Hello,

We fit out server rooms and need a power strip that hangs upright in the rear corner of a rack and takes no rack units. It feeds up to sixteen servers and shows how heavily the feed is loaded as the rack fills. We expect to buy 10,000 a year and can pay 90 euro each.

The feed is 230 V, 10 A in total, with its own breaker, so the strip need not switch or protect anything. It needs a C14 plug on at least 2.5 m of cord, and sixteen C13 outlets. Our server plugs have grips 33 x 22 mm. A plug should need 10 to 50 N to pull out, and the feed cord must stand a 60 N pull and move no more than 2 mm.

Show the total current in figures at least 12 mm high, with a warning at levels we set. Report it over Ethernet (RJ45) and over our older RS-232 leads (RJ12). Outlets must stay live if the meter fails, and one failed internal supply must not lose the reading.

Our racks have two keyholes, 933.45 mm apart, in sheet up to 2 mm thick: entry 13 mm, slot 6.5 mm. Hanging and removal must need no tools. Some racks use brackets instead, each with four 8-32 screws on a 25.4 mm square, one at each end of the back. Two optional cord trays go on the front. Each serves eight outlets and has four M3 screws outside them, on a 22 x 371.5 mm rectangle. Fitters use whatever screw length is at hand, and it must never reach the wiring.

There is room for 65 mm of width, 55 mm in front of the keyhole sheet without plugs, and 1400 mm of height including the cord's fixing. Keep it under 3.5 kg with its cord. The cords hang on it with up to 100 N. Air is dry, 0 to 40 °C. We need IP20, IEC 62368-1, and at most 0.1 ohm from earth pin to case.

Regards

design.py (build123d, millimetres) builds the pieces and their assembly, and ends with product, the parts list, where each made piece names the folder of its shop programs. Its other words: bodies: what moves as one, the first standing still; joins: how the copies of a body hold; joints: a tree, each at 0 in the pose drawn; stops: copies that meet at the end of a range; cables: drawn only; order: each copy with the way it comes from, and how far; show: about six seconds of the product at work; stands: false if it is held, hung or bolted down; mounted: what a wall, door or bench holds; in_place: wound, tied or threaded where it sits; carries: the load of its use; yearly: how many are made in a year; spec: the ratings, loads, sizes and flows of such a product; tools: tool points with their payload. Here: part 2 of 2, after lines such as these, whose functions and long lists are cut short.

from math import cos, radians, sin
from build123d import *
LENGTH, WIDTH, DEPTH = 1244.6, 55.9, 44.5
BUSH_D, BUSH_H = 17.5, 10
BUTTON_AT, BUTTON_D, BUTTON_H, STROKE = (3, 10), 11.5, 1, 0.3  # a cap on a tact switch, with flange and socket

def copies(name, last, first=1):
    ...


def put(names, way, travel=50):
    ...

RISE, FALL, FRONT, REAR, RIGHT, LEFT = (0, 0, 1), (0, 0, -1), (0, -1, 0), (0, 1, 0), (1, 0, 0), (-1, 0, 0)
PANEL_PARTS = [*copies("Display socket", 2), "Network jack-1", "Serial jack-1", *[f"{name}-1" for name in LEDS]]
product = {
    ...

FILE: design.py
    "order": [
        {"put": ["Front channel-1"]},
        put(copies("Weld post", 4), REAR),
        put(copies("Clinch nut", 8), REAR),
        put(["Earth stud-2"] + copies("Standoff", 5), FRONT),
        put(["Earth stud-1"], RISE),
        put(["Strain relief-1"], RISE),
        put(["Plug-1"], RISE),  # the bushing is closed round the cord and snapped in with it
        *[put([name], FALL, 15) for name in ("Toothed washer-1", "Earth lug-1", "Earth nut-1", "Toothed washer-4", "Earth lug-4", "Earth nut-4")],
        *[put([name], REAR) for name in ("Toothed washer-2", "Earth lug-2", "Earth nut-2")],
        put(copies("Outlet body", 8), FRONT),
        *[{"group": f"rail {n}", "steps": [  # welded and plated; then the receptacles go on, with each tab held in a jig
            {"put": [f"Rail-{n}"]}, put(copies("Contact clip", 8 * n, 8 * n - 7), FRONT, 20),
            put([f"Receptacle-{top}"], RISE, 10), put([f"Receptacle-{top + 3}"], FALL, 10)]} for n, top in enumerate((1, 2, 3, 7, 8, 9), 1)],
        *[put([f"@rail {n}"], REAR) for n in range(1, 7)],
        put(copies("Outlet cap", 8), REAR),
        {"group": "controller", "steps": [
            {"put": ["Controller board-1"]}, put(PANEL_PARTS, FRONT, 25), put(["LED display-1"], FRONT, 15),
            *[put([f"Tact switch-{n}", f"Switch plunger-{n}"], FRONT, 25) for n in (1, 2)], put(["Button-1"], FRONT, 15)]},
        put(["@controller"], REAR),
        put(copies("Board screw", 9, 5), REAR),
        {"group": "supply", "steps": [{"put": ["Supply board-1"]}, put(["Current transformer-1"], REAR, 20)]},
        put(["@supply"], REAR),
        put(copies("Board screw", 4), REAR),
        {"put": copies("Terminal tie", 3) + copies("Ribbon tie", 5), "in_place": "tied"},  # threaded through the caps beforehand, and drawn tight as the wiring is dressed
        {"group": "cover", "steps": [
            {"put": ["Rear cover-1"]}, put(["Earth stud-3"], REAR, 20), put(copies("Peg nut", 2) + copies("Bracket nut", 8), FRONT),
            *[put([name], FRONT) for name in ("Toothed washer-3", "Earth lug-3", "Earth nut-3")]]},
        put(["@cover"], REAR),
        put(copies("Case screw", 5), RIGHT, 15),
        put(copies("Case screw", 10, 6), LEFT, 15),
        put(copies("Mounting peg", 2), REAR, 15),
        put(copies("Peg screw", 2), REAR, 20),
        put(["Overlay-1"], FRONT, 15),
    ],
    "show": [{"light": True, "seconds": 1.5}, {"move": {"press": STROKE}, "seconds": 0.7}, {"move": {"press": 0}, "seconds": 0.7},
             {"light": True, "seconds": 1.5}, {"move": {"reset": STROKE}, "seconds": 0.7}, {"move": {"reset": 0}, "seconds": 0.7}],
    "stands": False,
    "mounted": copies("Mounting peg", 2),
    "carries": [{"on": copies("Outlet body", 8), "newtons": 100}],  # sixteen hanging cords
    "spec": {
        "volts": 230, "ip": 20, "size": [None, None, LENGTH + BUSH_H],
        "watts": 2300,  # what it passes on, behind the feed's own fuse or breaker; it takes about 2 W itself
        "grams": 3060,
        "mates": [["Outlet body-1", "C13"], ["Plug-1", "C14"], ["Network jack-1", "RJ45 jack"]],
        "swap": {"pull": FRONT, "grip": "Rear cover-1", "tools": False},  # first lifted 15 in the rack's keyholes, where its weight holds it
        "amps": {name: 10 for name in copies("Rail", 6) + ["Contact clip-1"]},
        "live": {name: 230 for n in (1, 3, 4, 6) for name in [f"Rail-{n}"] + copies("Contact clip", 8 * n, 8 * n - 7)},  # neutral counts as live
        "loads": [*[{"on": "Outlet body-1", "newtons": 50, "way": way} for way in (REAR, FRONT)], {"on": "Strain relief-1", "newtons": 60, "way": RISE}],
    },
}
